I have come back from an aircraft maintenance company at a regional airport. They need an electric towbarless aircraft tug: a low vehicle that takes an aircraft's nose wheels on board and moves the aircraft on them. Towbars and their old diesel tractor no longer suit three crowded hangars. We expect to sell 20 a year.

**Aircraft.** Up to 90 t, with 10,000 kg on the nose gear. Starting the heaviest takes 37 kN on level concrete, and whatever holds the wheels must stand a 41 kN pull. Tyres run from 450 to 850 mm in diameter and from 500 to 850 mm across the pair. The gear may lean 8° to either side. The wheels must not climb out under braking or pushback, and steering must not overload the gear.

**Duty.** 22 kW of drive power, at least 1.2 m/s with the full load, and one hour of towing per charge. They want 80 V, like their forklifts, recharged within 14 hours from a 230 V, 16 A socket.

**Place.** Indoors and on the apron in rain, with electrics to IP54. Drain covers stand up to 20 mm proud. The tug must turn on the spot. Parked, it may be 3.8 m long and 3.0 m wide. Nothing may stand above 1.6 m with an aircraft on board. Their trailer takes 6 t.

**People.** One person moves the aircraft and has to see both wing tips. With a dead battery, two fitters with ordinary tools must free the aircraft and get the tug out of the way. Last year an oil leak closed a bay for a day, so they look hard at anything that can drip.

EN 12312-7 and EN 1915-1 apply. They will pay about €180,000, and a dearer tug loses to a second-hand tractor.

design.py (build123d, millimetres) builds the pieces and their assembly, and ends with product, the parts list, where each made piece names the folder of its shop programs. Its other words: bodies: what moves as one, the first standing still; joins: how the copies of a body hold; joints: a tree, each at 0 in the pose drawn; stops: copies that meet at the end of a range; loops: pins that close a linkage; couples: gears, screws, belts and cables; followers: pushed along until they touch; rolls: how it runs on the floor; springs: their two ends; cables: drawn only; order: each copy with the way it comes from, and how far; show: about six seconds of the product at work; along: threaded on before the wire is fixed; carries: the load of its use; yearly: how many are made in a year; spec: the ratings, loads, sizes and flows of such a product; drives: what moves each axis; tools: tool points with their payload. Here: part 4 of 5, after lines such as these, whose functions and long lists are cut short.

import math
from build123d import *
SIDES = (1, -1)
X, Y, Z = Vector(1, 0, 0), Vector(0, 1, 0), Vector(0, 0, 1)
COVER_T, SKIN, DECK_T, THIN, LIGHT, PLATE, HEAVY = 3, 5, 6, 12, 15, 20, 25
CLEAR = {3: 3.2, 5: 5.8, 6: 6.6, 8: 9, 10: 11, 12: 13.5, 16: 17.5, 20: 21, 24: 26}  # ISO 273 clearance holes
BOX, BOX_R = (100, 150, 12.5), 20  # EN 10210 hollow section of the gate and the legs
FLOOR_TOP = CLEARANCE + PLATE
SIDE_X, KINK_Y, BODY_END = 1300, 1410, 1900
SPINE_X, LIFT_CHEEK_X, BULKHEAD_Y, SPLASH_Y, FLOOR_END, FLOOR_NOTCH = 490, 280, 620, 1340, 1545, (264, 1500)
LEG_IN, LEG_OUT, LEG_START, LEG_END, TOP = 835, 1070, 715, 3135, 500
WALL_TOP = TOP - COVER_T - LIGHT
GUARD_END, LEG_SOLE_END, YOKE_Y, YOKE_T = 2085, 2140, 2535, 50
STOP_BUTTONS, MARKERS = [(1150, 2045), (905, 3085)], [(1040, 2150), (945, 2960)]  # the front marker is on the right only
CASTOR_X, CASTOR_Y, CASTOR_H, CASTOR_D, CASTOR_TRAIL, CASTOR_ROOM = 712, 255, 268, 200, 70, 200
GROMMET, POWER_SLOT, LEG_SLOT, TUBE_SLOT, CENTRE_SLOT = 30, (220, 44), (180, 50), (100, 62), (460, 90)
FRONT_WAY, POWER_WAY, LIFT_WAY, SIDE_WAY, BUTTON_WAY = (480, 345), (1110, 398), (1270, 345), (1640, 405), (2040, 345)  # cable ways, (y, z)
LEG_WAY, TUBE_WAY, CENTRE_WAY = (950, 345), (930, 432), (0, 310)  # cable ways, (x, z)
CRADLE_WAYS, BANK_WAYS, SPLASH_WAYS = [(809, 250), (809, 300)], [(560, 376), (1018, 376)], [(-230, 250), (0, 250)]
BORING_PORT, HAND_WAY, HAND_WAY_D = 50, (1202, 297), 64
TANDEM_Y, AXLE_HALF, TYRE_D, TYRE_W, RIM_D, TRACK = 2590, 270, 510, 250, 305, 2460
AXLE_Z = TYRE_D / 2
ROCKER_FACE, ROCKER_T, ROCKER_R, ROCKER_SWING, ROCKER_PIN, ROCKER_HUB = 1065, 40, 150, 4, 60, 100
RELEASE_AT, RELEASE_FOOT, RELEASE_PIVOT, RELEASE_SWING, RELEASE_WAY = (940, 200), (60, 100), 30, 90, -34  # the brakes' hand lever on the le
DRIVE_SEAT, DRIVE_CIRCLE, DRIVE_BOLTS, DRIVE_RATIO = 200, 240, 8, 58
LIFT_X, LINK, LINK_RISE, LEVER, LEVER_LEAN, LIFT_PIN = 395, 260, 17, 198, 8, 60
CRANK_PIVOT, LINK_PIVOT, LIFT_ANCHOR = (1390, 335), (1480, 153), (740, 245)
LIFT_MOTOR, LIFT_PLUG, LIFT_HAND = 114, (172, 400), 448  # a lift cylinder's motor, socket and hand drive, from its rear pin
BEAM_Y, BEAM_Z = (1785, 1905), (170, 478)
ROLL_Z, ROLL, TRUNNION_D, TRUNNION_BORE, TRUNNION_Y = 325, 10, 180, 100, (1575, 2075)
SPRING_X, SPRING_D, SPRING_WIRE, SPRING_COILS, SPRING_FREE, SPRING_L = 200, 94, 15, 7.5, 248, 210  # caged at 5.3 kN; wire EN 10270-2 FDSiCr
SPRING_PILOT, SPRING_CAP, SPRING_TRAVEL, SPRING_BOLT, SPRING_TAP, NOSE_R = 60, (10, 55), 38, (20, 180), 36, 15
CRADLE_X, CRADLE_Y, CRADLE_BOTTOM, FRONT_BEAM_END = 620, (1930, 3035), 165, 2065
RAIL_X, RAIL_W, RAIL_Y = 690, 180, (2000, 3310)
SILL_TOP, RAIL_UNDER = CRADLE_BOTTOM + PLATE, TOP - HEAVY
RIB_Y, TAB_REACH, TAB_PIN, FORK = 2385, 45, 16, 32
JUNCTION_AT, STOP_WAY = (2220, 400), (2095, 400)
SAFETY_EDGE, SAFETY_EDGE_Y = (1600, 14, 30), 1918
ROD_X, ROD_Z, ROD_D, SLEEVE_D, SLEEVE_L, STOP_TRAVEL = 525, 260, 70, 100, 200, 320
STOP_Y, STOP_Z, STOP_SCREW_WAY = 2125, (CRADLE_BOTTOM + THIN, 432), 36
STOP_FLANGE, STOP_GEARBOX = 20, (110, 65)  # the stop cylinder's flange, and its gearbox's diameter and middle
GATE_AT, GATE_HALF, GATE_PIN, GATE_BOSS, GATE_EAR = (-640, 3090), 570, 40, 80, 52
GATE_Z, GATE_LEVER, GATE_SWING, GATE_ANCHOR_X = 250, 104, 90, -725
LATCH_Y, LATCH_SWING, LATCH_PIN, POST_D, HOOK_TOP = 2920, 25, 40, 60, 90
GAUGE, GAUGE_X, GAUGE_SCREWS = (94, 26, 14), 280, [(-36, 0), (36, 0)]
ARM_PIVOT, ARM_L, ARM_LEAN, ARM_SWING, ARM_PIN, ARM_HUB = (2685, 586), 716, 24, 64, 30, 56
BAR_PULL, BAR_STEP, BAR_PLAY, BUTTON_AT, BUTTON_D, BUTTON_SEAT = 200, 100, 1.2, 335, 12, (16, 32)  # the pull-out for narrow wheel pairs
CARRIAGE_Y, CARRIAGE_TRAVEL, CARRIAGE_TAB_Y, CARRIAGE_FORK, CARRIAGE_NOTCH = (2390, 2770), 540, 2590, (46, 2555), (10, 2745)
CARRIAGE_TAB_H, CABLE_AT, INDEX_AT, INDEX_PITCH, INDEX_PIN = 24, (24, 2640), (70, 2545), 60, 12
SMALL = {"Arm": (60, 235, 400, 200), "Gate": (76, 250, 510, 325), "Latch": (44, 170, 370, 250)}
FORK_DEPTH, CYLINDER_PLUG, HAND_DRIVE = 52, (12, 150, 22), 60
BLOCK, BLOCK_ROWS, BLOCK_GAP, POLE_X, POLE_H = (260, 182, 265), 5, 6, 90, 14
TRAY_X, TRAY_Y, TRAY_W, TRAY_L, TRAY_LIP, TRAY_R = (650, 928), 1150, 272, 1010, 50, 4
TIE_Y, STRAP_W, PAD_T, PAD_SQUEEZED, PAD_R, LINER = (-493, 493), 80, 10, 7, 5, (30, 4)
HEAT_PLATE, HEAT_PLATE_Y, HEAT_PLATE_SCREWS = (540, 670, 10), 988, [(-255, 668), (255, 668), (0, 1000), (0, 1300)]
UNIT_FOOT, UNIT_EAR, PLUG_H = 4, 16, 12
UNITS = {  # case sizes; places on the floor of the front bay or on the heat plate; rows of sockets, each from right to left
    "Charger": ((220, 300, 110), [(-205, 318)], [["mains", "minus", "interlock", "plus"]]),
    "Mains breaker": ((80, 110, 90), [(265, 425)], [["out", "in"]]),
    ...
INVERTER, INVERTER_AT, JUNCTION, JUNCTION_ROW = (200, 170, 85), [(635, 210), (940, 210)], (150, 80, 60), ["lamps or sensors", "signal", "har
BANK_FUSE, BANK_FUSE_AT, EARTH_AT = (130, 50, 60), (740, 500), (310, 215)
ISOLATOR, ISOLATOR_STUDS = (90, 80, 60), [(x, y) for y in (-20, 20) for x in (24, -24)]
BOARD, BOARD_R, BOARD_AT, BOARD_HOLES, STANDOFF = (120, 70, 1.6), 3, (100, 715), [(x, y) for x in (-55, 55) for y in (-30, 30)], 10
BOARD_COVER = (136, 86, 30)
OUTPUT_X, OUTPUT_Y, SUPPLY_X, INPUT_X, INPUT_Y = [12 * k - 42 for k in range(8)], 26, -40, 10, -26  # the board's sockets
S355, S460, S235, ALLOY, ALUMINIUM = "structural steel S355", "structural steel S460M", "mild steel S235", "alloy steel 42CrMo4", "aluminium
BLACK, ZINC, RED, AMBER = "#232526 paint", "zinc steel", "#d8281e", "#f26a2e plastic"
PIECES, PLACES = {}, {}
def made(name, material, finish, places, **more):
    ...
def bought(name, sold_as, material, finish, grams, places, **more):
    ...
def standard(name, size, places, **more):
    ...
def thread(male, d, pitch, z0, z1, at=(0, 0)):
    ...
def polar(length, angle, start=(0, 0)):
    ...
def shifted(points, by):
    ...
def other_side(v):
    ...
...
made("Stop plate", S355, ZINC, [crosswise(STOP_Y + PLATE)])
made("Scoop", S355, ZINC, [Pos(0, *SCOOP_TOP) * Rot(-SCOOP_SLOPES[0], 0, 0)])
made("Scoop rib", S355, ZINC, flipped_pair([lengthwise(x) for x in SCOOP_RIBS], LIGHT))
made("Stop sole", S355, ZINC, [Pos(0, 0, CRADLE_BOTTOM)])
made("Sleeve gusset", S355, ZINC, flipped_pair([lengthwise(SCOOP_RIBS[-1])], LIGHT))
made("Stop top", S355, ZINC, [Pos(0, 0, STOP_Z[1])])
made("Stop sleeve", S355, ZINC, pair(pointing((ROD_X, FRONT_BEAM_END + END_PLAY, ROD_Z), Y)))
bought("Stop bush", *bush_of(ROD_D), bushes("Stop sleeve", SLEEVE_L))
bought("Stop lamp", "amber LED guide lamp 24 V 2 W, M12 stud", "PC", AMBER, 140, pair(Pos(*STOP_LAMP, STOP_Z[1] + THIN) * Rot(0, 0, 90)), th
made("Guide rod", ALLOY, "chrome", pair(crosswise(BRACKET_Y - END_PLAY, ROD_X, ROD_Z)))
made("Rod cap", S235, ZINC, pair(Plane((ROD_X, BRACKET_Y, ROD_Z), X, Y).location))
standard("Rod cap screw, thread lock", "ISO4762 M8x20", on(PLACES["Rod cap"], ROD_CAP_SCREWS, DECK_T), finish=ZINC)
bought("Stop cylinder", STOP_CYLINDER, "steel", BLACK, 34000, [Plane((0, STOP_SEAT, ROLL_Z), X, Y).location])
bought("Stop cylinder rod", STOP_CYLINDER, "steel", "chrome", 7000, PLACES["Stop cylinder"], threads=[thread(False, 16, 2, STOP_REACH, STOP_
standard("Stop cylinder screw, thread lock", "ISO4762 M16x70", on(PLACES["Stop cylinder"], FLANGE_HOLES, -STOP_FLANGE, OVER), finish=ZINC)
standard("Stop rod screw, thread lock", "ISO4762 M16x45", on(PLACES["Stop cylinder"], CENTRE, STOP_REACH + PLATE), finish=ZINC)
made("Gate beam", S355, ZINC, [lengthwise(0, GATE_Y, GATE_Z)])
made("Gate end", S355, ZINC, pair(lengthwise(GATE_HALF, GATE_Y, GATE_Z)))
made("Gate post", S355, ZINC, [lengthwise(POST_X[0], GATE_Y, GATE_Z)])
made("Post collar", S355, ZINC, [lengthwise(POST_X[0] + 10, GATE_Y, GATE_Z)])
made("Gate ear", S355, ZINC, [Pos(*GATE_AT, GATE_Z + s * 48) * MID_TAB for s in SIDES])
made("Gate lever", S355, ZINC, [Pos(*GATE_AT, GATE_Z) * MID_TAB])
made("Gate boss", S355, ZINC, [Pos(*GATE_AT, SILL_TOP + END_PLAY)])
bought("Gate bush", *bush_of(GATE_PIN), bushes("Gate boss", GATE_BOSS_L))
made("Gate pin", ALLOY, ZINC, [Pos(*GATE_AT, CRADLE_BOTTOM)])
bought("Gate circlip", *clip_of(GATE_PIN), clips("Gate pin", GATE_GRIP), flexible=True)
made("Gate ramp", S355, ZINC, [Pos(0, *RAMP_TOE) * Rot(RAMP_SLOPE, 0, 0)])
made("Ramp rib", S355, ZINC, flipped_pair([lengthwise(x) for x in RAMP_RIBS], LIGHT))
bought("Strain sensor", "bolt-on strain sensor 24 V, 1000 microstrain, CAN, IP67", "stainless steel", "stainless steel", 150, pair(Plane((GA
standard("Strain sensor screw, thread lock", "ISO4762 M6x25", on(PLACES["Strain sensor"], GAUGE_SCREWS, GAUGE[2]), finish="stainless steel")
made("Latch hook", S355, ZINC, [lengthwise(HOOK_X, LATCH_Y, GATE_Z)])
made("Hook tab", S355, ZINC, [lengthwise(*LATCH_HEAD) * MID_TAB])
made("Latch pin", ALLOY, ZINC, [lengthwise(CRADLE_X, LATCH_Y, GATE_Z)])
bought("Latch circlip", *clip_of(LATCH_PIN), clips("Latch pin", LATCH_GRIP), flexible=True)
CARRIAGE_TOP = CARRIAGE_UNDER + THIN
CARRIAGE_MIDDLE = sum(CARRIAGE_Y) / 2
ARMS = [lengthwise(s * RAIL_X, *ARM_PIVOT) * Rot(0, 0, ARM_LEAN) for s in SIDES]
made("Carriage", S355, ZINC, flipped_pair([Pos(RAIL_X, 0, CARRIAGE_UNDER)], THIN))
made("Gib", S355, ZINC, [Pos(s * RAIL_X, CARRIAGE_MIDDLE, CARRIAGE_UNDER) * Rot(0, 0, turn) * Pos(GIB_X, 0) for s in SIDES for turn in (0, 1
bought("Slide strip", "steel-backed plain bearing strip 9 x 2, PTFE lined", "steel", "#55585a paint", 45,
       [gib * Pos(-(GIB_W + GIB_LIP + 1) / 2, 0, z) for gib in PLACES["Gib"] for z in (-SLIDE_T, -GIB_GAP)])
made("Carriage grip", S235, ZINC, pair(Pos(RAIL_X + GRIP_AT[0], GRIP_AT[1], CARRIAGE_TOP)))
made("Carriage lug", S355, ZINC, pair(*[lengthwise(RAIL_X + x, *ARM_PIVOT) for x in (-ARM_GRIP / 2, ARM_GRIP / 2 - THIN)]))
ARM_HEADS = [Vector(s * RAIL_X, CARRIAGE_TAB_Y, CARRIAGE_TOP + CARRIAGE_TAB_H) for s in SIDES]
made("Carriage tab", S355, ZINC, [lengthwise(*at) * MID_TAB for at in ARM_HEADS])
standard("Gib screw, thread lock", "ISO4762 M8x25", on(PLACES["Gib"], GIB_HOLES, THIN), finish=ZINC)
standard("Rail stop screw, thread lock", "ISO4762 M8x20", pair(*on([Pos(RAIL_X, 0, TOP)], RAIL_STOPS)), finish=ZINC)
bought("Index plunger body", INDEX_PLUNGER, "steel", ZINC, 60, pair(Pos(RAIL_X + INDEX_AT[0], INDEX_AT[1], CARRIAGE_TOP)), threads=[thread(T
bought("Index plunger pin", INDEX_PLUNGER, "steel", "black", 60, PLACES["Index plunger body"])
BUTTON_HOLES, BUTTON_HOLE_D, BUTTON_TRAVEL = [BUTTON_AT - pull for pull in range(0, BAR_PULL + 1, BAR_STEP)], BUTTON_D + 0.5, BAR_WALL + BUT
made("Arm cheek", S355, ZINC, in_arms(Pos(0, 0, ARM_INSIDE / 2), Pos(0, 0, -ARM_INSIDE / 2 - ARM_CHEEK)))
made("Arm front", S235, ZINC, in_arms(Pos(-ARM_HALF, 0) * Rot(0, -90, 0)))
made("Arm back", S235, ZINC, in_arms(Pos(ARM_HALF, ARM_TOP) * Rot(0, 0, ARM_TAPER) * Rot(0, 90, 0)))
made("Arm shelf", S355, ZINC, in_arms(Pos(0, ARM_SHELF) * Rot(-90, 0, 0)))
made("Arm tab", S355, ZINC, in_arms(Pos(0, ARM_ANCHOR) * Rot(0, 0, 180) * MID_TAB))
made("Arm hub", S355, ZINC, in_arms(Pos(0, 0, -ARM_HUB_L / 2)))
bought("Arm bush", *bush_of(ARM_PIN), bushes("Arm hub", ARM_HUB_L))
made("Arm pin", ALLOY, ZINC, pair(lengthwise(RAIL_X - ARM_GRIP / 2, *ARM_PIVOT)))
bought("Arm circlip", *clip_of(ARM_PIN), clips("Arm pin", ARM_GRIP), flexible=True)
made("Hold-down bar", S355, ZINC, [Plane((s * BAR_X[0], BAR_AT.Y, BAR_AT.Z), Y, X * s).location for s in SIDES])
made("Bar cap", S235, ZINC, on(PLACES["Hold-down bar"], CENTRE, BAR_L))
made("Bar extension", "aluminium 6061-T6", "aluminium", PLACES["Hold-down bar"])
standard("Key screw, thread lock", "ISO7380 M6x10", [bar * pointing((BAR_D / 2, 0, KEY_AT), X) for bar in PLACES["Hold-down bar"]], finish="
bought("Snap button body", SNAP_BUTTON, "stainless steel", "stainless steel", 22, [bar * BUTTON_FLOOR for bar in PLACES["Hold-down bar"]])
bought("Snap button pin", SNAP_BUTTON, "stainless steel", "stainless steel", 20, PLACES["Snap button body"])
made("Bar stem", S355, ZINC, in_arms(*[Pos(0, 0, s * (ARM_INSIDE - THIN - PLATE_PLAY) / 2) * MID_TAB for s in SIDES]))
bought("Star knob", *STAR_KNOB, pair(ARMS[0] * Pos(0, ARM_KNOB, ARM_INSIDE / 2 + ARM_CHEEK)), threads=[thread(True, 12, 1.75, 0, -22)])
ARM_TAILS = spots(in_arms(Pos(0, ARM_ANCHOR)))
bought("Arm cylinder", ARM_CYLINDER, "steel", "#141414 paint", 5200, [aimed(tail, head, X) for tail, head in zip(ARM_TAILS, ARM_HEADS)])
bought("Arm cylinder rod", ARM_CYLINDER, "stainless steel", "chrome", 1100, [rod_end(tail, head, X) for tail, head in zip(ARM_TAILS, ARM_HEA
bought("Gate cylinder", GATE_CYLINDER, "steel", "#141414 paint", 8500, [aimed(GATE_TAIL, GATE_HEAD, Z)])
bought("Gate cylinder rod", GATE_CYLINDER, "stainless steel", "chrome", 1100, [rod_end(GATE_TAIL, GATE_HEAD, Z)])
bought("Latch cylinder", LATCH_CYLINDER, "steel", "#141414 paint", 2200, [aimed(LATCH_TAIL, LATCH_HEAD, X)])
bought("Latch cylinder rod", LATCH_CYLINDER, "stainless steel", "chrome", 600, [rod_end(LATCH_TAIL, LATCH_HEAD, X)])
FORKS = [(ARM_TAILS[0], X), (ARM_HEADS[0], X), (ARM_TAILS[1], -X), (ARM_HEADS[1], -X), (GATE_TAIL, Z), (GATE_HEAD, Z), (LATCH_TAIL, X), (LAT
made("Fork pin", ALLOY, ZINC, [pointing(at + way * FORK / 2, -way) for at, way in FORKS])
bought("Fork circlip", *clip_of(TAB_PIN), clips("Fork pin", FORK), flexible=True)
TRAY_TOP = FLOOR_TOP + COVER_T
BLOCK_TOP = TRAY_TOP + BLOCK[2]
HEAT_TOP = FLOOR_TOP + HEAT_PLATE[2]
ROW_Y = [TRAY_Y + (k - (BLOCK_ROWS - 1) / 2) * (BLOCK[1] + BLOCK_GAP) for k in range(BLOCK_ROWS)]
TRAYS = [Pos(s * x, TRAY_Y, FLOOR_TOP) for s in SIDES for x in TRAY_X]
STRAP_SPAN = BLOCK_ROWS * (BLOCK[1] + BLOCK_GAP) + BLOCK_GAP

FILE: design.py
made("Battery tray", S235, BLACK, [at * Rot(0, 0, 90) * Pos(0, -TRAY_W / 2, TRAY_LIP) * Rot(-90, 0, 0) for at in TRAYS])
bought("Battery block", "lead-gel traction battery 8 V 200 Ah, insulated poles", "lead in PP", "#8c9096 plastic", 39000,
       [Pos(s * x, y, TRAY_TOP) * Rot(0, 0, 180 * k + 90 * (1 - s)) for s in SIDES for x in TRAY_X for k, y in enumerate(ROW_Y)])
made("Battery pad", "foam", "black foam", on(TRAYS, CENTRE, BLOCK_TOP - FLOOR_TOP - (PAD_T - PAD_SQUEEZED) / 2))
made("Tray liner", "foam", "black foam", [tray * side for tray in TRAYS for side in pair(lengthwise(COVER_T - TRAY_W / 2, 0, TRAY_LIP / 2))])
made("Battery spacer", "foam", "black foam",
     [tray * crosswise(k * (BLOCK[1] + BLOCK_GAP) - STRAP_SPAN / 2 + BLOCK_GAP + 1, 0, BLOCK[2] / 2) for tray in TRAYS for k in range(BLOCK_ROWS + 1)])
made("Battery strap", S235, BLACK, on(TRAYS, [(0, -TRAY_L / 2)], COVER_T))
standard("Strap screw, thread lock", "ISO4762 M8x20", on(TRAYS, [(0, y) for y in TIE_Y], 2 * COVER_T))


def make_heat_plate():
    # Carries the centre bay's units, and leads their heat into the floor
    with BuildPart() as piece:
        with BuildSketch():
            with Locations((0, HEAT_PLATE_Y)):
                RectangleRounded(*HEAT_PLATE[:2], 8)
            holes(HEAT_PLATE_SCREWS, CLEAR[8])
            holes([at for at in UNIT_HOLES if at[1] > BULKHEAD_Y], 6)
            holes(shifted(unit_holes(BOARD_COVER), BOARD_AT), 6)
        extrude(amount=HEAT_PLATE[2])
        bores(3, HEAT_PLATE[2] - 7, HEAT_PLATE[2], shifted(BOARD_HOLES, BOARD_AT))  # blind, so that the board's case stays tight
    return piece.part


def socket_places(size, rows):
    """Where each socket stands on a case: evenly spaced along one row or two."""
    return {name: ((k + 0.5 - len(row) / 2) * (size[0] - 10) / len(row), (j + 0.5 - len(rows) / 2) * size[1] / 2) for j, row in enumerate(rows) for k, name in enumerate(row)}


def cased_unit(size, fins=0, rows=()):
    # A sealed case on a foot plate, with keyed sockets or capped studs on top
    with BuildPart() as piece:
        w, d, h = size
        with BuildSketch():
            RectangleRounded(w + 2 * UNIT_EAR, d, 5)
            holes(unit_holes(size), CLEAR[6])
        extrude(amount=UNIT_FOOT)
        with BuildSketch():
            RectangleRounded(w - 4, d - 4, 8)
        extrude(amount=h)
        for row in rows:
            rounds(min((w - 10) // len(row) - 6, 32), h, h + PLUG_H, [socket_places(size, rows)[name] for name in row])
        for k in range(fins):
            for s in SIDES:
                block(w, 5, h - 8, h, (0, s * (24 + 11 * k)), Mode.SUBTRACT)
    return piece.part


def listed_unit(name, fins=0):
    size, _, rows = UNITS[name]
    return cased_unit(size, fins, rows)


def make_traction_inverter():
    return cased_unit(INVERTER, 5)


def make_charger():
    return listed_unit("Charger", 10)


def make_bank_fuse():
    return cased_unit(BANK_FUSE)


def make_mains_breaker():
    return listed_unit("Mains breaker")


def make_junction_box():
    return cased_unit(JUNCTION, rows=[JUNCTION_ROW])

def make_lift_driver():
    return listed_unit("Lift driver", 3)


def make_cylinder_driver():
    return listed_unit("Cylinder driver")


def make_bus_bar():
    return listed_unit("Bus bar")


def make_contactor():
    return listed_unit("Contactor")


def make_precharge_unit():
    return listed_unit("Precharge unit")


def make_main_fuse():
    return listed_unit("Main fuse")


def make_converter():
    return listed_unit("Converter", 2)


def make_controller():
    return listed_unit("Controller")


def make_radio_receiver():
    return listed_unit("Radio receiver")


def make_safety_relay():
    return listed_unit("Safety relay")


def make_earth_lug():
    # On a bare spot of the floor, under a screw of its own
    with BuildPart() as piece:
        rounds(12, 0, 1)
        block(16, 5, 0, 1, (8, 0))
        block(10, 5, 0, 5, (15, 0))
        bores(CLEAR[6], 0, 1)
    return piece.part


def make_earth_screw():
    return cap_screw(6, 12)


def make_fuse_screw():
    return button_screw(12)


def make_unit_screw():
    return button_screw(12)


def make_inverter_screw():
    return button_screw(12)


def make_junction_screw():
    return button_screw(12)


def make_lamp_board():
    # Eight low-side switches for the lamps
    with BuildPart() as piece:
        with BuildSketch():
            RectangleRounded(*BOARD[:2], BOARD_R)
            holes(BOARD_HOLES, CLEAR[3])
        extrude(amount=BOARD[2])
    return piece.part


def make_board_standoff():
    with BuildPart() as piece:
        hexagon(5.5, 0, STANDOFF)
        rounds(3, -6, 0)
        bores(3, STANDOFF - 6, STANDOFF)
    return piece.part


def make_board_cover():
    # Sealed to the heat plate; its sockets plug onto the board's
    with BuildPart() as piece:
        w, d, h = BOARD_COVER
        with BuildSketch():
            RectangleRounded(w + 2 * UNIT_EAR, d, 5)
            holes(unit_holes(BOARD_COVER), CLEAR[6])
        extrude(amount=UNIT_FOOT)
        block(w - 2, d - 2, 0, h)
        block(w - 8, d - 8, 0, h - 3, mode=Mode.SUBTRACT)
        rounds(10, h, h + PLUG_H, [*[(x, OUTPUT_Y) for x in OUTPUT_X], (SUPPLY_X, INPUT_Y), (INPUT_X, INPUT_Y)])
    return piece.part


def make_grommet(wall=PLATE, d=GROMMET, bore=GROMMET - 10):
    # Pushed into a cable way
    with BuildPart() as piece:
        turned([(bore, -4), (d + 8, -4), (d + 10, 0), (d + 0.6, 0), (d + 0.6, wall), (d - 2, wall + 2), (bore, wall + 2)])
    return piece.part


def make_splash_grommet():
    return make_grommet(DECK_T)


def make_hand_way_plug():
    # Pulled out to wind a lift cylinder by hand
    return make_grommet(10, HAND_WAY_D, 0)


def make_bank_grommet():
    return make_grommet()


def make_lift_grommet():
    return make_grommet()


def slot_grommet(length, width, wall=PLATE):
    with BuildPart() as piece:
        for over, z0, z1, mode in ((8, -4, 0, Mode.ADD), (0.6, 0, wall + 2, Mode.ADD), (-6, -4, wall + 2, Mode.SUBTRACT)):
            with BuildSketch(Plane.XY.offset(z0)):
                SlotOverall(length + over, width + over)
            extrude(amount=z1 - z0, mode=mode)
    return piece.part


def make_power_grommet():
    return slot_grommet(*POWER_SLOT)


def make_cheek_grommet():
    return make_power_grommet()


def make_centre_grommet():
    return slot_grommet(*CENTRE_SLOT)


def make_tube_grommet():
    return slot_grommet(*TUBE_SLOT)


def make_yoke_grommet():
    return slot_grommet(*TUBE_SLOT, YOKE_T)


def make_traction_grommet():
    return slot_grommet(*LEG_SLOT)


def make_bulkhead_grommet():
    return make_grommet()


def make_leg_grommet():
    return make_grommet()


def make_cradle_grommet():
    return make_grommet()


def make_stop_grommet():
    return make_grommet()


def make_board_screw():
    return cap_screw(3, 6)


def unit_places(name):
    return [Pos(x, y, HEAT_TOP if y > BULKHEAD_Y else FLOOR_TOP) for x, y in UNITS[name][1]]


def unit_screws(name, size):
    return on(PLACES[name], unit_holes(size), UNIT_FOOT)


made("Heat plate", ALUMINIUM, "aluminium", [Pos(0, 0, FLOOR_TOP)])


def make_heat_plate_screw():
    return cap_screw(8, 25)


standard("Heat plate screw, nylon patch", "ISO4762 M8x25", on([Pos(0, 0, HEAT_TOP)], HEAT_PLATE_SCREWS))
bought("Traction inverter", "traction inverter 80 V 250 A, regenerative, CAN, safe torque off, brake output on its own 24 V feed, IP65", "aluminium", "aluminium", 3600,
       pair(*[crosswise(REAR_WALL, *at) for at in INVERTER_AT]))
bought("Charger", "on-board charger 230 V to 80 V 32 A, fused output, drive-away interlock contact, IP67", "aluminium", "aluminium", 8500, unit_places("Charger"))
bought("Bank fuse", "fuse 80 V 250 A in covered holder, IP65", "PA6", "#141414 plastic", 380, pair(Pos(*BANK_FUSE_AT, CASTOR_H + PLATE)))
standard("Fuse screw, nylon patch", "ISO7380 M6x12", unit_screws("Bank fuse", BANK_FUSE))
bought("Mains breaker", "circuit breaker with residual-current trip, 230 V 16 A 30 mA, in an IP65 case", "ABS", "grey plastic", 450, unit_places("Mains breaker"))
bought("Earth lug", "toothed ring terminal M6 for the 2.5 mm2 earth wire", "copper", "tin", 3, [Pos(*EARTH_AT, FLOOR_TOP)])
standard("Earth screw", "ISO4762 M6x12", on(PLACES["Earth lug"], CENTRE, 1), finish=ZINC)
bought("Junction box", "junction box IP67 with keyed sockets", "aluminium", "#8c9096 paint", 800, pair(lengthwise(CRADLE_OUT, *JUNCTION_AT)))
bought("Lift driver", "servo driver 80 V 80 A, CAN, safe torque off, safe brake output", "aluminium", "aluminium", 2400, unit_places("Lift driver"))
bought("Cylinder driver", "five-axis servo driver 80 V, one axis of 40 A and four of 10 A, CAN, safe torque off, safe brake outputs", "aluminium", "aluminium", 1900, unit_places("Cylinder driver"))
bought("Bus bar", "covered two-pole distribution block 80 V 600 A with branch fuses, 4 x 150 A and 3 x 63 A", "copper in PA6", "#141414 plastic", 4200, unit_places("Bus bar"))
bought("Contactor", "sealed contactor 80 V 500 A, coil 24 V, mirror contact", "PA6", "#141414 plastic", 900, unit_places("Contactor"))
bought("Precharge unit", "precharge relay 80 V 10 A with resistor 22 ohm 100 W, coil 24 V, mirror contact", "aluminium", "aluminium", 350, unit_places("Precharge unit"))
bought("Main fuse", "covered fuse box 80 V: main fuse 400 A, branch fuses 40 A, 15 A and 5 A", "PA6", "#141414 plastic", 1100, unit_places("Main fuse"))
bought("Converter", "DC-DC converter 80 V to 24 V 600 W, fused input", "aluminium", "aluminium", 2200, unit_places("Converter"))
bought("Controller", "mobile machine controller 24 V, CAN, IP67", "aluminium", "#141414 paint", 1100, unit_places("Controller"))
bought("Radio receiver", "safety radio receiver 24 V, 2.4 GHz, CAN, external aerial", "PC", "#d9a520 plastic", 600, unit_places("Radio receiver"))
bought("Safety relay", "modular two-channel safety relay 24 V in its case, instant and delayed outputs, monitored reset", "PC", "#e0c020 plastic", 1000, unit_places("Safety relay"))
bought("Board cover", "flanged polycarbonate case 136 x 86 x 30 with foot seal and ten keyed sockets, IP65", "PC", "clear", 110, [Pos(*BOARD_AT, HEAT_TOP)])
CABLE_GROMMET = ("push-in cable grommet 30 x 20 for a 20 mm wall", "rubber EPDM", "black rubber", 14)
POWER_GROMMET = ("oval cable grommet 220 x 44", "rubber EPDM", "black rubber", 55)
bought("Bulkhead grommet", *CABLE_GROMMET, pair(*[crosswise(BODY_END, *at) for at in CRADLE_WAYS]))
bought("Bank grommet", *CABLE_GROMMET, pair(*[crosswise(BULKHEAD_BACK, *at) for at in BANK_WAYS]))
bought("Lift grommet", *CABLE_GROMMET, pair(lengthwise(LIFT_CHEEK_X, *LIFT_WAY)))
bought("Splash grommet", "push-in cable grommet 30 x 20 for a 6 mm wall", "rubber EPDM", "black rubber", 8, [crosswise(SPLASH_Y + DECK_T, *at) for at in SPLASH_WAYS])
bought("Hand way plug", "push-in blanking plug 60", "rubber EPDM", "black rubber", 45, pair(lengthwise(LIFT_CHEEK_X, *HAND_WAY)))
bought("Centre grommet", "oval cable grommet 460 x 90", "rubber EPDM", "black rubber", 110, [crosswise(BULKHEAD_BACK, *CENTRE_WAY)])
bought("Cheek grommet", *POWER_GROMMET, pair(lengthwise(LIFT_CHEEK_X, *POWER_WAY)))
bought("Power grommet", *POWER_GROMMET, pair(Plane((SPINE_OUT, *POWER_WAY), Y, -X).location, lengthwise(SPINE_X, *FRONT_WAY)))
bought("Tube grommet", "oval cable grommet 100 x 62", "rubber EPDM", "black rubber", 30, pair(Plane((TUBE_WAY[0], REAR_WALL, TUBE_WAY[1]), X, Y).location))
bought("Yoke grommet", "oval cable sleeve 100 x 62 x 52", "rubber EPDM", "black rubber", 60, pair(crosswise(YOKE_Y + YOKE_T, *TUBE_WAY)))
bought("Traction grommet", "oval cable grommet 180 x 50", "rubber EPDM", "black rubber", 50, pair(Plane((LEG_WAY[0], REAR_WALL, LEG_WAY[1]), X, Y).location))
bought("Leg grommet", *CABLE_GROMMET, [pointing((LEG_FACE, *SIDE_WAY), -X), *pair(pointing((LEG_FACE, *BUTTON_WAY), -X))])
bought("Cradle grommet", *CABLE_GROMMET, [pointing((CRADLE_OUT, *STOP_WAY), -X)])
bought("Stop grommet", *CABLE_GROMMET, pair(pointing((LAMP_WAY[0], STOP_Y, LAMP_WAY[1]), Y)))
standard("Unit screw, nylon patch", "ISO7380 M6x12",
         [at for name, (size, _, _) in UNITS.items() for at in unit_screws(name, size)] + unit_screws("Board cover", BOARD_COVER))
standard("Inverter screw, thread lock", "ISO7380 M6x12", unit_screws("Traction inverter", INVERTER))
standard("Junction screw, thread lock", "ISO7380 M6x12", unit_screws("Junction box", JUNCTION))
made("Lamp board", "FR4", "green", [Pos(*BOARD_AT, HEAT_TOP + STANDOFF)])
bought("Board standoff", "brass board spacer M3, 10 high, with a 6 mm stud", "brass", "brass", 2.2, on(PLACES["Lamp board"], BOARD_HOLES, -STANDOFF),
       threads=[thread(True, 3, 0.5, 0, -6), thread(False, 3, 0.5, STANDOFF, STANDOFF - 6)])
standard("Board screw, nylon patch", "ISO4762 M3x6", on(PLACES["Lamp board"], BOARD_HOLES, BOARD[2]))

# ---- Harness

HAND = {1: "left", -1: "right"}
POWER, RETURN, MOTOR, SIGNAL = "red rubber", "black rubber", "orange rubber", "grey rubber"
RUN_Z, POLE_Z, LANE_GAP, HARNESS_LEAN = POWER_WAY[1] + 5, BLOCK_TOP + POLE_H / 2, 5, 34
LANES = {  # the cables that cross the lift side by side, from the front, and their diameters
    "key": 4, "reset": 4, "service": 5, "button 1": 5, "marker 2": 5, "button 2": 5, "scanner": 5, "+ 2": 12, "- 2": 12, "edge": 4, "signal": 6, "harness": 18,
    "STO": 7, "CAN": 6, "+ 1": 12, "- 1": 12}
LOOP_SAGS, LOOP_R, LOOP_CLIP = (80, 100), 100, 325  # the loops to the cradle: their sag under the grommets, their bend, and the height of their clip
BOWDEN_SAG = 22
INVERTER_TOP = INVERTER_AT[0][1] + INVERTER[1] / 2 - 2
MOTOR_X, BRAKE_X, ENCODER_X = ROCKER_FACE - 85, ROCKER_FACE - 150, ROCKER_FACE - 193


def cable(d, finish, *route, side=1):
    """A cable round the corners of a route. A body's name stands before the points that it carries; a (point, direction) pair is a clip that a free loop starts from, or the bottom of a loop."""
    body, corners, through = "frame", [], []
    for item in route:
        if isinstance(item, str):
            body = item
        else:
            corners.append((body, Vector(item[0]), Vector(item[1])) if len(tuple(item)) == 2 else (body, Vector(item), None))
    for k, (body, at, clip) in enumerate(corners):
        before, after = at - corners[max(k - 1, 0)][1], corners[min(k + 1, len(corners) - 1)][1] - at
        if clip is not None or k in (0, len(corners) - 1):
            stations = [(at, before + after if clip is None else clip)]
        else:
            room = [leg.length * (0.95 if j in (0, len(corners) - 1) or corners[j][2] is not None else 0.48) for leg, j in ((before, k - 1), (after, k + 1))]
            back = min(*room, 5 * d * math.tan(math.radians(before.get_angle(after)) / 2))
            stations = [(at - before.normalized() * back, before), (at + after.normalized() * back, after)]
        through += [[body, *([round(c, 2) for c in (side * v.X, v.Y, v.Z)] for v in (point, way.normalized()))] for point, way in stations]
    return {"d": d, "finish": finish, "through": through}


def socket(name, which, k=0):
    size, _, rows = UNITS[name]
    return PLACES[name][k].position + Vector(*socket_places(size, rows)[which], size[2] + PLUG_H)


def junction_socket(which):
    return Vector(CRADLE_OUT + JUNCTION[2] + PLUG_H, JUNCTION_AT[0] + socket_places(JUNCTION, [JUNCTION_ROW])[which][0], JUNCTION_AT[1])


def seen_from(side, point):
    return point if side > 0 else other_side(point)


def board_socket(x, y):
    return Vector(BOARD_AT[0] + x, BOARD_AT[1] + y, HEAT_TOP + BOARD_COVER[2] + PLUG_H)


def above(point, z):
    return Vector(point.X, point.Y, z)


def hop(d, finish, a, b, z):
    return cable(d, finish, a, above(a, z), above(b, z), b)


def lane(name, finish, start, x, side, lean=0):
    """A cable's start: from a socket in the centre bay, over the lift cylinder and through the spine wall, to x above the batteries."""
    widths, start = [d + LANE_GAP for d in LANES.values()], seen_from(side, start)
    k = list(LANES).index(name)
    y = POWER_WAY[0] + (sum(widths[:k]) - sum(widths[k + 1:])) / 2
    return [LANES[name], finish, start, above(start, start.Z + 50), (start.X + lean, y, RUN_Z), (x, y, RUN_Z)]


def stud_end(place):
    return (place * Pos(0, 0, -STUD_L)).position


def cylinder_plug(name, end):
    """The socket of a small cylinder, turned toward its rod (1) or its tail (-1), and the way into it."""
    out, along, reach = CYLINDER_PLUG
    place = PLACES[f"{name} cylinder"][0] * Pos(SMALL[name][0] / 2 + out, 0, along + end * reach)
    return place.position, Plane(place).z_dir * -end


def isolator_stud(k, depth):
    return (PLACES["Isolator"][0] * Pos(*ISOLATOR_STUDS[k], -ISOLATOR[2] - depth)).position

def bank_runs(s):
    (inner, outer), k, (y, z) = TRAY_X, SIDES.index(s), FRONT_WAY
    runs = [(14, POWER, (inner + POLE_X + 11, ROW_Y[-1], POLE_Z), (outer - POLE_X - 11, ROW_Y[-1], POLE_Z))]
    for x, first in ((inner, 1), (outer, -1)):  # ten blocks in series
        runs += [(14, POWER, (x + first * (-1) ** j * POLE_X, a + 11, POLE_Z), (x + first * (-1) ** j * POLE_X, b - 11, POLE_Z)) for j, (a, b) in enumerate(zip(ROW_Y, ROW_Y[1:]))]
    minus, plus = ([(x, ROW_Y[0] - 11, POLE_Z), ((x, BULKHEAD_BACK + 50, POLE_Z), -Y), ((x, BULKHEAD_BACK, way + 2), -Y)] for x, way in BANK_WAYS)
    fuse, half = Vector(*BANK_FUSE_AT, z - 10), X * (BANK_FUSE[0] / 2 - 2)
    runs.append((14, POWER, *plus, (BANK_WAYS[1][0], fuse.Y, BANK_WAYS[1][1]), fuse + half + X * 70, fuse + half))
    stud, bar = seen_from(s, isolator_stud(k, 11)) + X * 11, seen_from(s, socket("Bus bar", f"- {HAND[s]} bank"))
    runs.append((14, POWER, fuse - half, (390, fuse.Y, fuse.Z), (390, 200, stud.Z), (390, stud.Y, stud.Z), stud))
    runs.append((14, RETURN, *minus, (BANK_WAYS[0][0], y + 60, z), ((SPINE_X, y + 60, z), -X), (bar.X, y + 60, z - 5), above(bar, z - 5), bar))
    return runs


def traction_runs(s):
    hand, runs = HAND[s], []
    rocker, inverters = f"{hand} rocker", [Vector(x, REAR_WALL - 42, INVERTER_TOP) for x, _ in INVERTER_AT]
    for k, top in enumerate(inverters):  # the rear drive's cables run through the leg's tube, the front one's under it
        axle, (middle, way) = TANDEM_Y + SIDES[k] * AXLE_HALF, ((TUBE_WAY[0], TUBE_WAY[1] - 10), LEG_WAY)[k]
        for pole, finish, end in (("+", POWER, top - X * 55), ("-", RETURN, top - X * 82)):
            runs.append((*lane(f"{pole} {k + 1}", finish, socket("Bus bar", f"{pole} {hand} {k + 1}"), end.X, s), above(end, RUN_Z), end))
        outward = Vector(0, *polar(1, (110, 150)[k]))
        for d, finish, beside, end, r in ((16, MOTOR, 22, MOTOR_X, 98), (6, SIGNAL, -5, BRAKE_X, 74), (6, SIGNAL, -25, ENCODER_X, 29)):
            start = top + Vector(middle + beside - INVERTER_AT[1][0], -12 - 0.6 * beside)
            across = [] if k else [(middle + beside, start.Y, way)]
            runs.append((d, finish, start, above(start, way), *across, ((middle + beside, axle - (260, 380)[k], way), Y),
                         rocker, (Vector(end, axle, AXLE_Z) + outward * 105, -outward), (Vector(end, axle, AXLE_Z) + outward * r, -outward)))
        start, arm, x = Vector(RELEASE_AT[0] - 5 * SIDES[k], LEG_END, RELEASE_AT[1] + RELEASE_WAY), Vector(ROCKER_FACE - 170, axle, AXLE_Z - 88), LEG_IN + PLATE + 11
        low = arm.Z - BOWDEN_SAG * (k + 1)
        runs.append((6, RETURN, start, start - Y * 50, (x, LEG_END - 110, low), ((x, axle + 130, low), -Y),  # the brake's Bowden cable hangs free from the leg's end to the rocker
                     rocker, ((x, axle + arm.X - x, arm.Z), -Y), (arm, X)))
    for name, unit, beside, z in (("CAN", "Controller", 50, 322), ("STO", "Safety relay", 76, 331)):  # each goes on from the first inverter to the second
        end = inverters[0] + Vector(beside, -15)
        link = [top + Vector(beside, beside / 2 - 12) for top in inverters]
        runs.append((*lane(name, SIGNAL, socket(unit, f"{hand} inverters"), end.X, s), above(end, RUN_Z), end))
        runs.append((LANES[name], SIGNAL, link[0], above(link[0], z), above(link[1], z), link[1]))
    return runs


def fitting_runs(s):
    hand, runs, lamps = HAND[s], [], board_socket(OUTPUT_X[1] + 2.5 * s, OUTPUT_Y)
    buttons, markers = ([Vector(*at, TOP - depth) for at in ends] for ends, depth in ((STOP_BUTTONS, 45), (MARKERS, STUD_L)))
    low, high = LEG_WAY[1], TUBE_WAY[1] + 16
    front = [("button 1", socket("Safety relay", f"{hand} button 1"), 1020, BUTTON_WAY[0], buttons[0]), ("service", lamps + Y * 3, 1030, MARKERS[0][1] - 60, markers[0])]
    for name, start, x, y, end in front[:1 if s > 0 else 2]:  # on the right the front marker's lead takes the service socket's lane
        runs.append((*lane(name, SIGNAL, start, x, s), (x, 1660, RUN_Z), (x, 1760, low), (x, y, low), above(end, low), end))
    for name, start, beside, end in (("button 2", socket("Safety relay", f"{hand} button 2"), 0, buttons[1]), ("marker 2", lamps, 20, markers[1]),
                                     ("scanner", socket("Controller", f"{hand} scanner"), -20, stud_end(PLACES["Wheel sensor"][0]))):
        x = TUBE_WAY[0] + beside
        runs.append((*lane(name, SIGNAL, start, x, s), (x, 1660, RUN_Z), (x, 1760, high), (x, YOKE_Y + YOKE_T + 22, high), end - Z * 40, end))
    switch, end = Vector(RELEASE_AT[0], LEG_END, RELEASE_AT[1] + RELEASE_WAY + 7), buttons[1] + Y * 6  # the brake release's switch lies in series with the rear stop button
    runs.append((5, SIGNAL, switch, (switch.X, end.Y, switch.Z), (switch.X, end.Y, AXLE_Z), above(end, low), end))
    lamp, side_lamp = ((at * Pos(0, -9, -12)).position for at in (HEADLIGHT_AT, SIDE_LIGHT_AT))
    start, y, z = seen_from(s, board_socket(OUTPUT_X[0] + 2.5 * s, OUTPUT_Y)), FRONT_WAY[0] - 10, FRONT_WAY[1] + 12
    runs.append((5, SIGNAL, start, above(start, 275), (start.X, y + 110, 275), (420, y, z), (lamp.X, y, z), lamp))
    runs.append((5, SIGNAL, (HEADLIGHT_AT * Pos(50, -9, -12)).position, (lamp.X + 50, side_lamp.Y, lamp.Z), side_lamp))
    if s > 0:
        key, service = (cap.position - X * (SOCKET_L - SKIN) for cap in SIDE_CAP_AT)
        for k, (name, unit, end) in enumerate((("key", "Converter", key - Y * 5), ("reset", "Safety relay", key + Y * 5), ("service", "Controller", service))):
            x, y = LEG_OUT - 24 - 7 * k, SIDE_WAY[0] + 6 * (k - 1)
            runs.append((*lane(name, SIGNAL, socket(unit, name), x, s), (x, y, RUN_Z), (LEG_FACE + 40, y, RUN_Z), end - X * 40, end))
    else:
        (x, z), end = CRADLE_WAYS[1], Vector(SAFETY_EDGE[0] / 2, SAFETY_EDGE_Y, WALL_TOP)
        runs.append((*lane("edge", SIGNAL, socket("Safety relay", "edge"), x + 24, s), (x + 24, 1690, RUN_Z), (x + 5, 1790, z), (x + 5, end.Y + 4, z), (end.X + 20, end.Y, end.Z), end))
    return runs


def lift_runs(s):
    hand, k, (y, z) = HAND[s], SIDES.index(s), LIFT_WAY
    drive, motor = seen_from(s, socket("Lift driver", "motor", k)), Plane(PLACES["Lift cylinder"][0] * Pos(LIFT_PLUG[0], 0, LIFT_PLUG[1]))
    pin, gauge, way = Vector(LIFT_CHEEK_X - 18, LINK_PIVOT[0] - 18, LINK_PIVOT[1]), seen_from(s, socket("Controller", f"{hand} pin")), SPLASH_WAYS[1][1] - 3
    return [(17, MOTOR, drive, (drive.X, y, z), ((LIFT_CHEEK_X + PLATE, y, z), X), f"{hand} lift cylinder", (motor.origin, -motor.z_dir)),
            (5, SIGNAL, pin, (pin.X, SPLASH_Y + 40, pin.Z), (3, SPLASH_Y + 40, way), (3, 880, way), above(gauge, way), gauge)]


def cradle_runs(s):
    hand, runs = HAND[s], []
    carriage, arm = f"{hand} carriage", f"{hand} arm"
    # Harness and signal lead hang free from the bulkhead's grommets to a clip where they rise to the junction box; the loop feeds the whole roll and lift
    for (x, z), sag, name, finish, unit, beside, y in zip(CRADLE_WAYS, LOOP_SAGS, ("harness", "signal"), (MOTOR, SIGNAL), ("Cylinder driver", "Controller"), (0, 16), (1700, 1760)):
        end = junction_socket(name)
        runs.append((*lane(name, finish, socket(unit, f"{hand} cradle"), x + beside, s, HARNESS_LEAN * (name == "harness")), (x + beside, y, RUN_Z), (x, y, z), ((x, BODY_END + 6, z), Y),
                     "cradle", ((x, end.Y - LOOP_R, z - sag), Y), ((x, end.Y, LOOP_CLIP), Z), (end, -X)))
    lead, start = Vector(RAIL_X + CABLE_AT[0], CABLE_AT[1], RAIL_UNDER - 10), junction_socket("arm")
    inside = [(ARMS[0] * Pos(v, u, CABLE_AT[0])).position for v, u in ((-22, 66), (20, 150), (20, 240))]
    # Between the rib and the carriage the arm's lead is coiled, and stretches with the carriage's travel; drawn straight
    runs.append((9, MOTOR, "cradle", start, start + Vector(45, 0, 20), ((RIB_WAY[0] + 18, RIB_Y, RIB_WAY[1]), Y),
                 carriage, (lead - Y * 40 - Z * 40, Y), (lead, Z), (above(lead, CARRIAGE_TOP + 5), Z), arm, (inside[0], inside[1] - inside[0]), inside[1], (inside[2], inside[2] - inside[1]),
                 f"{arm} cylinder", cylinder_plug("Arm", 1)))
    small, start = "Latch" if s > 0 else "Gate", junction_socket("gate or latch")
    runs.append((9, MOTOR, "cradle", start, start + X * 38, ((RIB_WAY[0] + 4, RIB_Y, RIB_WAY[1] - 14), Y),
                 f"{small.lower()} cylinder", tuple(seen_from(s, v) for v in cylinder_plug(small, -1))))
    return runs


def side_cables(s):
    return [cable(*run, side=s) for runs in (bank_runs, traction_runs, fitting_runs, lift_runs, cradle_runs) for run in runs(s)]


HOPS = [  # from socket to socket in the front and centre bays: diameter, colour, the two ends, height
    (22, POWER, ("Main fuse", "main"), ("Contactor", "A2"), 300),
    (22, POWER, ("Contactor", "A1"), ("Contactor", "A1", 1), 300),
    (22, POWER, ("Contactor", "A2", 1), ("Bus bar", "+ feed"), 305),
    (5, POWER, ("Main fuse", "precharge"), ("Precharge unit", "in"), 220),
    (5, POWER, ("Precharge unit", "out"), ("Bus bar", "+ precharge"), 340),
    (6, POWER, ("Main fuse", "converter"), ("Converter", "plus"), 330),
    (6, RETURN, ("Converter", "minus"), ("Bus bar", "- converter"), 240),
    (8, POWER, ("Charger", "plus"), ("Main fuse", "charger"), 350),
    (8, RETURN, ("Charger", "minus"), ("Bus bar", "- charger"), 275),
    (10, RETURN, ("Mains breaker", "out"), ("Charger", "mains"), 350),
    (9, POWER, ("Bus bar", "+ cylinders"), ("Cylinder driver", "plus"), 250),
    (9, RETURN, ("Bus bar", "- cylinders"), ("Cylinder driver", "minus"), 250),
    (9, POWER, ("Bus bar", "+ left lift"), ("Lift driver", "plus"), 260),
    (9, RETURN, ("Bus bar", "- left lift"), ("Lift driver", "minus"), 250),
    (9, POWER, ("Bus bar", "+ right lift"), ("Lift driver", "plus", 1), 260),
    (9, RETURN, ("Bus bar", "- right lift"), ("Lift driver", "minus", 1), 250),
    (6, POWER, ("Converter", "controller"), ("Controller", "supply"), 240),
    (6, POWER, ("Converter", "relay"), ("Safety relay", "supply"), 265),
    (5, SIGNAL, ("Charger", "interlock"), ("Controller", "interlock"), 285),
    (6, SIGNAL, ("Controller", "receiver"), ("Radio receiver", "CAN"), 230),
    (6, SIGNAL, ("Controller", "drivers"), ("Cylinder driver", "CAN"), 225),
    (6, SIGNAL, ("Controller", "relay"), ("Safety relay", "controller"), 230),
    (5, SIGNAL, ("Radio receiver", "stop"), ("Safety relay", "receiver"), 250),
    (6, SIGNAL, ("Safety relay", "contactor 1"), ("Contactor", "coil"), 280),
    (6, SIGNAL, ("Safety relay", "contactor 2"), ("Contactor", "coil", 1), 280),
    (5, SIGNAL, ("Safety relay", "precharge"), ("Precharge unit", "coil"), 325),
    (7, SIGNAL, ("Safety relay", "drivers"), ("Cylinder driver", "STO"), 235),
    (7, SIGNAL, ("Cylinder driver", "left lift"), ("Lift driver", "link"), 250),
    (7, SIGNAL, ("Cylinder driver", "right lift"), ("Lift driver", "link", 1), 270),
]


def centre_cables():
    runs = [hop(d, finish, socket(*a), socket(*b), z) for d, finish, a, b, z in HOPS]
    runs.append(hop(6, POWER, socket("Converter", "lamps"), board_socket(SUPPLY_X, INPUT_Y), 260))
    runs.append(hop(7, SIGNAL, socket("Controller", "lamps"), board_socket(INPUT_X, INPUT_Y), 215))
    lamps = [*PLACES["Green lamp"], *PLACES["Red lamp"], *PLACES["Direction lamp base"], *PLACES["Aerial"]]
    feeds = [*[board_socket(x, OUTPUT_Y) for x in (OUTPUT_X[3] - 2, OUTPUT_X[3] + 2, *OUTPUT_X[4:])], socket("Radio receiver", "aerial")]
    for k, (end, feed) in enumerate(zip(map(stud_end, lamps), feeds)):  # each has a loop, so that its hatch can be lifted and unplugged
        z = 358 + 5 * k
        runs.append(cable(4, SIGNAL, feed, above(feed, z), (feed.X, 665, z), (end.X + math.copysign(60, end.X - feed.X) * (abs(end.X) < 200), 665, z), above(end, z), end))
    feed, end, way = board_socket(OUTPUT_X[2], OUTPUT_Y), stud_end(PLACES["Beacon base"][0]), SPLASH_WAYS[1][1] + 4
    runs.append(cable(4, SIGNAL, feed, above(feed, way), (0, 860, way), (0, SPLASH_Y + 30, way), (0, SPLASH_Y + 30, 400), above(end, 400), end))
    inlet, earth = (INLET * Pos(0, 0, -45)).position, Vector(EARTH_AT[0] + 17, EARTH_AT[1], FLOOR_TOP + 5)
    for d, finish, beside, end in ((10, RETURN, 0, socket("Mains breaker", "in")), (4, "#8fb82a rubber", 15, earth)):
        start, y, z = inlet - Z * beside, FRONT_WAY[0] - 55 - beside, FRONT_WAY[1]
        runs.append(cable(d, finish, start, (LEG_FACE + 15, start.Y, start.Z), (LEG_FACE + 15, BULKHEAD_Y - 40, z - beside), (CASTOR_WEB_X + 60, y, z), (400, y, z), above(end, z - 20), end))
    inward = -NOSE_HIGH.z_dir
    for k, s in enumerate(SIDES):
        stud, end = isolator_stud(2 + k, 11) + NOSE_HIGH.y_dir * 11, socket("Main fuse", f"{HAND[s]} bank")
        top = stud + NOSE_HIGH.y_dir * 50
        runs.append(cable(14, POWER, stud, top, above(end, top.Z), end))
    back, end = NOSE_CAP_AT[1].position + inward * (SOCKET_L - SKIN), socket("Controller", "pendant")
    runs.append(cable(5, SIGNAL, back, back + inward * 30, (back.X, 200, 285), (205, BULKHEAD_Y - 40, 285), above(end, 285), end))
    start, (x, z) = socket("Cylinder driver", "stop"), SPLASH_WAYS[0]
    plug = Vector(-STOP_GEARBOX[0] / 2 - PLUG_H, STOP_SEAT - STOP_FLANGE - STOP_GEARBOX[1], ROLL_Z)
    runs.append(cable(14, MOTOR, start, above(start, 365), (start.X, 1215, 365), (x - 15, 1215, z + 30), ((x, SPLASH_Y - 15, z), Y), ((x, SPLASH_Y + 15, z), Y), "cradle", (plug, X)))
    box, z = junction_socket("lamps or sensors"), LAMP_WAY[1]
    left, right = map(stud_end, PLACES["Stop lamp"])
    # From the wall to the wheel stop the lamps' lead is coiled; drawn straight
    runs.append(cable(5, SIGNAL, "cradle", box, box + X * 25, (box.X + 25, *STOP_WAY), ((CRADLE_X - 40, *STOP_WAY), -X),
                      "wheel stop", ((right.X + 60, STOP_Y - 34, z + 10), -X), (right.X - 3, STOP_Y - 34, z), above(right - X * 3, z), right - X * 3))
    runs.append(cable(5, SIGNAL, "wheel stop", right + X * 3, above(right + X * 3, z), (right.X + 3, STOP_Y - 24, z), (left.X, STOP_Y - 24, z), above(left, z), left))
    box, (left, right), top = other_side(box), (place.position + Y * GAUGE[2] / 2 for place in PLACES["Strain sensor"]), GATE_Z + BOX[1] / 2 + 8
    runs.append(cable(5, SIGNAL, "cradle", box, box - X * 22, box - X * 22 + Z * 45, ((-RIB_WAY[0], RIB_Y, RIB_WAY[1] + 18), Y), (-CRADLE_OUT - 10, RIB_Y + 80, 400),
                      ((-CRADLE_OUT - 30, CRADLE_Y[1] - 10, top + 30), Y), "gate", ((GATE_AT[0] + 110, GATE_Y + 45, top + 10), X), above(right, top), right + Z * GAUGE[1] / 2))
    runs.append(cable(5, SIGNAL, "gate", right + X * GAUGE[0] / 2, left - X * GAUGE[0] / 2))
    return runs

# ---- What moves together, what joins what, and the order of work

def every(*names):
    return [f"{name}-{k + 1}" for name in names for k in range(len(PLACES[name]))]


def share(k, parts, *names):
    """The k-th of so many equal runs of each piece's copies: a side, or a wheel."""
    return [copy for name in names for j, copy in enumerate(every(name)) if j * parts // len(PLACES[name]) == k]


def joined(kind, name, *others):
    """Each copy to the copies of the other piece that stand on its side."""
    pairs = []
    for other in others:
        few, many = sorted((name, other), key=lambda n: len(PLACES[n]))
        pairs += [[a, b, kind] for k, a in enumerate(every(few)) for b in share(k, len(PLACES[few]), many)]
    return pairs


def joint(name, kind, on_body, moves, at, axis, travel=None, **more):
    return {"name": name, "type": kind, "on": on_body, "moves": moves, "at": list(at), "axis": list(axis), **({"range": list(travel)} if travel else {}), **more}


def put(copies, way, travel=600):
    return {"put": every(copies) if isinstance(copies, str) else copies, "from": list(way), "travel": travel}


def along_axis(copies, travel=100, way=1):
    """Steps that bring copies in along their own z, one step for each direction."""
    steps = {}
    for copy in every(copies) if isinstance(copies, str) else copies:
        name, _, k = copy.rpartition("-")
        steps.setdefault(tuple(round(way * c, 5) + 0 for c in Plane(PLACES[name][int(k) - 1]).z_dir), []).append(copy)
    return [put(names, axis, travel) for axis, names in steps.items()]


def group(name, *steps):
    return {"group": name, "steps": list(steps)}


def bushed(copies, axis):
    return [put([copies[0]], -axis, 60), put([copies[1]], axis, 60)]


BODIES, JOINTS, LOOPS, COUPLES, STOPS, FOLLOWERS, DRIVEN, ROLLING = {"frame": ["Floor-1"]}, [], [], [], [], [], [], []


def add_cylinder(name, copies, base, lever, tail, head, pin, pivot, swing):
    """A cylinder pinned between two bodies; its stroke follows from the lever's swing."""
    BODIES[f"{name} cylinder"], BODIES[f"{name} rod"] = [copies[0]], [copies[1]]
    stroke = ((head - pivot).rotate(Axis((0, 0, 0), pin), swing) + pivot - tail).length - (head - tail).length
    JOINTS.append(joint(f"{name} cylinder swing", "hinge", base, f"{name} cylinder", tail, pin))
    JOINTS.append(joint(f"{name} stroke", "slide", f"{name} cylinder", f"{name} rod", head, (head - tail).normalized(), (round(stroke, 2), 0)))
    LOOPS.append({"between": [f"{name} rod", lever], "at": list(head), "axis": list(pin)})


def add_running_gear(k, hand):
    BODIES[f"{hand} castor"] = share(k, 2, "Castor fork")
    BODIES[f"{hand} rocker"] = share(k, 2, "Rocker", "Rocker hub", "Rocker bush", "Reducer case", "Hub bearing", "Hub seal", "Traction motor stator", "Traction brake", "Traction encoder",
                                     "Drive bolt, thread lock")
    JOINTS.append(joint(f"{hand} castor swivel", "hinge", "frame", f"{hand} castor", CASTORS[k].position, Z))
    JOINTS.append(joint(f"{hand} rocker", "hinge", "frame", f"{hand} rocker", PLACES["Rocker"][k].position, X, (-ROCKER_SWING, ROCKER_SWING), holds_by="load"))  # the ground moves it
    release, lever = f"{hand} brake release", share(k, 2, "Release lever", "Release bracket")
    BODIES[release] = lever[:1]
    JOINTS.append(joint(release, "hinge", "frame", release, PLACES["Release lever"][k].position, -X, (0, RELEASE_SWING), holds_by=lever))
    STOPS.extend({"joint": release, "at": angle, "between": lever} for angle in (0, RELEASE_SWING))
    for j, end in enumerate(("front", "rear")):
        n, wheel, rotor, twin = 2 * k + j, f"{hand} {end} wheel", f"{hand} {end} rotor", f"{hand} castor wheel {j + 1}"
        BODIES[wheel], BODIES[rotor], BODIES[twin] = share(n, 4, "Reducer hub", "Wheel rim", "Tyre", "Wheel nut"), share(n, 4, "Traction motor rotor"), share(n, 4, "Castor wheel")
        JOINTS.extend(joint(body, "hinge", f"{hand} rocker", body, DRIVES[n].position, X) for body in (wheel, rotor))
        JOINTS.append(joint(twin, "hinge", f"{hand} castor", twin, PLACES["Castor wheel"][n].position, X))
        COUPLES.append({"follows": rotor, "drive": wheel, "ratio": -DRIVE_RATIO, "between": share(n, 4, "Traction motor rotor", "Reducer hub"), "unit": True})
        STOPS.append({"joint": f"{hand} rocker", "at": -SIDES[j] * ROCKER_SWING, "between": [f"Rocker-{k + 1}", f"Rocker stop-{n + 1}"]})
        # 24 N m at the motor up to 2200 rpm, which is 1 m/s; from there to 1.5 m/s the torque falls to 900 N m at the wheel
        DRIVEN.append({"joint": wheel, "by": share(n, 4, "Traction motor stator", "Traction motor rotor"), "rated": 1300, "peak": 2600, "speed": 330, "brake": True})
        ROLLING.extend([[wheel, f"Tyre-{n + 1}"], [twin, f"Castor wheel-{n + 1}"]])


def add_lift_side(k, hand):
    x, crank, link = SIDES[k] * LIFT_X, f"{hand} crank", f"{hand} link"
    pins = [[f"{name}-{3 * k + j + 1}" for name in ("Link pin", "Pin keeper", "Keeper screw, thread lock")] for j in range(3)]
    BODIES[crank] = share(k, 2, "Crank plate") + share(2 * k, 4, "Lift hub", "Lift bush") + pins[0] + pins[1]
    BODIES[link] = share(k, 2, "Link plate") + share(2 * k + 1, 4, "Lift hub", "Lift bush") + pins[2]
    if k:
        JOINTS.append(joint(crank, "hinge", "frame", crank, (x, *CRANK_PIVOT), X))
        LOOPS.append({"between": [crank, "crossbeam"], "at": [x, *CRANK_TIP], "axis": list(X)})
    else:
        JOINTS.append(joint("lift", "hinge", "frame", crank, (x, *CRANK_PIVOT), X, (-2 * LINK_RISE, 0)))
        JOINTS.append(joint("crossbeam level", "hinge", crank, "crossbeam", (x, *CRANK_TIP), X))
    JOINTS.append(joint(link, "hinge", "frame", link, (x, *LINK_PIVOT), X))
    LOOPS.append({"between": [link, "crossbeam"], "at": [x, *LINK_TIP], "axis": list(X)})
    add_cylinder(f"{hand} lift", share(k, 2, "Lift cylinder", "Lift cylinder rod"), "frame", crank, *LIFT_ENDS[k], X, Vector(x, *CRANK_PIVOT), -2 * LINK_RISE)


def add_cradle():
    BODIES["crossbeam"] = every("Beam shelf", "Beam web", "Beam top", "Beam cheek", "Beam bush", "Roll housing", "Roll bush", "Spring guide", "Shelf gusset", "Grease nipple")
    BODIES["cradle"] = every("Cradle front web", "Cradle rear web", "Cradle flange", "Trunnion", "Latch wall", "Hinge wall", "Latch sill", "Hinge sill", "Hinge lug", "Cradle rib", "Rail",
                             "Rod bracket", "Latch cheek", "Cradle tab", "Roll lever", "Roll lever screw, thread lock", "Guide rod", "Rod cap", "Rod cap screw, thread lock",
                             "Stop cylinder", "Stop cylinder screw, thread lock", "Gate pin", "Gate circlip", "Latch pin", "Latch circlip", "Rail stop screw, thread lock",
                             "Junction box", "Junction screw, thread lock", "Cradle grommet", "Skid", "Skid screw, nylon patch")
    BODIES["wheel stop"] = every("Stop plate", "Scoop", "Scoop rib", "Stop top", "Stop sleeve", "Stop bush", "Stop lamp", "Stop grommet",
                                 "Stop sole", "Sleeve gusset", "Stop cylinder rod", "Stop rod screw, thread lock")
    BODIES["gate"] = every("Gate beam", "Gate end", "Gate post", "Post collar", "Gate ear", "Gate lever", "Gate boss", "Gate bush", "Gate ramp", "Ramp rib",
                           "Strain sensor", "Strain sensor screw, thread lock")
    BODIES["latch"] = every("Latch hook", "Hook tab")
    hinge, hook = Vector(*GATE_AT, GATE_Z), Vector(LATCH_HEAD.X, LATCH_Y, GATE_Z)
    JOINTS.append(joint("cradle roll", "hinge", "crossbeam", "cradle", (0, BEAM_Y[0], ROLL_Z), Y, (-ROLL, ROLL)))
    JOINTS.append(joint("clamp", "slide", "cradle", "wheel stop", (0, STOP_Y, ROLL_Z), Y, (0, STOP_TRAVEL)))
    JOINTS.append(joint("gate", "hinge", "cradle", "gate", hinge, Z, (0, GATE_SWING), after={"latch": LATCH_SWING}))
    JOINTS.append(joint("latch", "hinge", "cradle", "latch", hook, X, (0, LATCH_SWING)))
    STOPS.extend({"joint": "cradle roll", "at": s * ROLL, "between": every("Roll lever", "Beam shelf")} for s in SIDES)
    for k, s in enumerate(SIDES):
        plunger, (cap, bolt, guide) = f"{HAND[s]} plunger", share(k, 2, "Spring cap", "Spring bolt, thread lock", "Spring guide")
        BODIES[plunger] = [cap, bolt, f"Centring spring-{k + 1}"]
        JOINTS.append(joint(plunger, "slide", "crossbeam", plunger, (s * SPRING_X, SPRING_Y, SHELF_TOP + GUIDE_L), -Z, (0, SPRING_TRAVEL)))
        STOPS.extend({"joint": plunger, "at": at, "between": [copy, guide]} for at, copy in ((0, bolt), (SPRING_TRAVEL, cap)))
        FOLLOWERS.append({"joint": plunger, "between": [cap, "Roll lever-1"], "toward": -1})
    add_cylinder("gate", every("Gate cylinder", "Gate cylinder rod"), "cradle", "gate", GATE_TAIL, GATE_HEAD, Z, hinge, GATE_SWING)
    add_cylinder("latch", every("Latch cylinder", "Latch cylinder rod"), "cradle", "latch", LATCH_TAIL, LATCH_HEAD, X, hook, LATCH_SWING)
    DRIVEN.extend([
        {"joint": "lift", "by": ["Lift cylinder-1", "Lift cylinder rod-1"], "rated": 45000, "peak": 54000, "speed": 4.5, "brake": True},
        {"joint": "clamp", "by": every("Stop cylinder", "Stop cylinder rod"), "rated": 20000, "peak": 25000, "speed": 30, "brake": True},
        {"joint": "gate", "by": every("Gate cylinder", "Gate cylinder rod"), "rated": 680, "peak": 820, "speed": 19, "brake": True},
        {"joint": "latch", "by": every("Latch cylinder", "Latch cylinder rod"), "rated": 170, "peak": 200, "speed": 20, "brake": True},
    ])


def add_hold_down(k, hand):
    carriage, plunger, arm = f"{hand} carriage", f"{hand} index pin", f"{hand} arm"
    BODIES[carriage] = share(k, 2, "Carriage", "Gib", "Slide strip", "Carriage lug", "Carriage tab", "Carriage grip", "Gib screw, thread lock", "Index plunger body", "Arm pin", "Arm circlip")
    BODIES[plunger] = share(k, 2, "Index plunger pin")
    BODIES[arm] = share(k, 2, "Arm cheek", "Arm front", "Arm back", "Arm shelf", "Arm tab", "Arm hub", "Arm bush", "Hold-down bar", "Bar cap", "Bar stem", "Star knob",
                        "Key screw, thread lock")
    JOINTS.append(joint(carriage, "slide", "cradle", carriage, (SIDES[k] * RAIL_X, CARRIAGE_MIDDLE, TOP), Y, (0, CARRIAGE_TRAVEL), after={plunger: INDEX_PIN},
                        holds_by=share(k, 2, "Index plunger pin", "Rail")))
    JOINTS.append(joint(plunger, "slide", carriage, plunger, PLACES["Index plunger pin"][k].position, Z, (0, INDEX_PIN)))
    JOINTS.append(joint(arm, "hinge", carriage, arm, ARMS[k].position, X, (0, ARM_SWING)))
    extension, button, seat = f"{hand} bar extension", f"{hand} snap button", Plane(PLACES["Snap button pin"][k])
    BODIES[extension], BODIES[button] = share(k, 2, "Bar extension", "Snap button body"), share(k, 2, "Snap button pin")
    JOINTS.append(joint(extension, "slide", arm, extension, PLACES["Bar extension"][k].position, X * -SIDES[k], (0, BAR_PULL), after={button: BUTTON_TRAVEL},
                        holds_by=share(k, 2, "Snap button pin", "Hold-down bar")))
    STOPS.extend({"joint": extension, "at": pull, "between": share(k, 2, "Bar extension", "Key screw, thread lock")} for pull in (0, BAR_PULL))
    JOINTS.append(joint(button, "slide", extension, button, seat.origin, -seat.z_dir, (0, BUTTON_TRAVEL)))
    add_cylinder(arm, share(k, 2, "Arm cylinder", "Arm cylinder rod"), arm, carriage, ARM_TAILS[k], ARM_HEADS[k], X, ARMS[k].position, -ARM_SWING)
    DRIVEN.append({"joint": arm, "by": share(k, 2, "Arm cylinder", "Arm cylinder rod"), "rated": 650, "peak": 1050, "speed": 17, "brake": True})


for number, sign in enumerate(SIDES):
    add_running_gear(number, HAND[sign])
    add_lift_side(number, HAND[sign])
add_cradle()
for number, sign in enumerate(SIDES):
    add_hold_down(number, HAND[sign])
for number, fork in enumerate(f"{name} {end}" for name in ("left arm", "right arm", "gate", "latch") for end in ("cylinder", "rod")):
    BODIES[fork] += share(number, len(FORKS), "Fork pin", "Fork circlip")
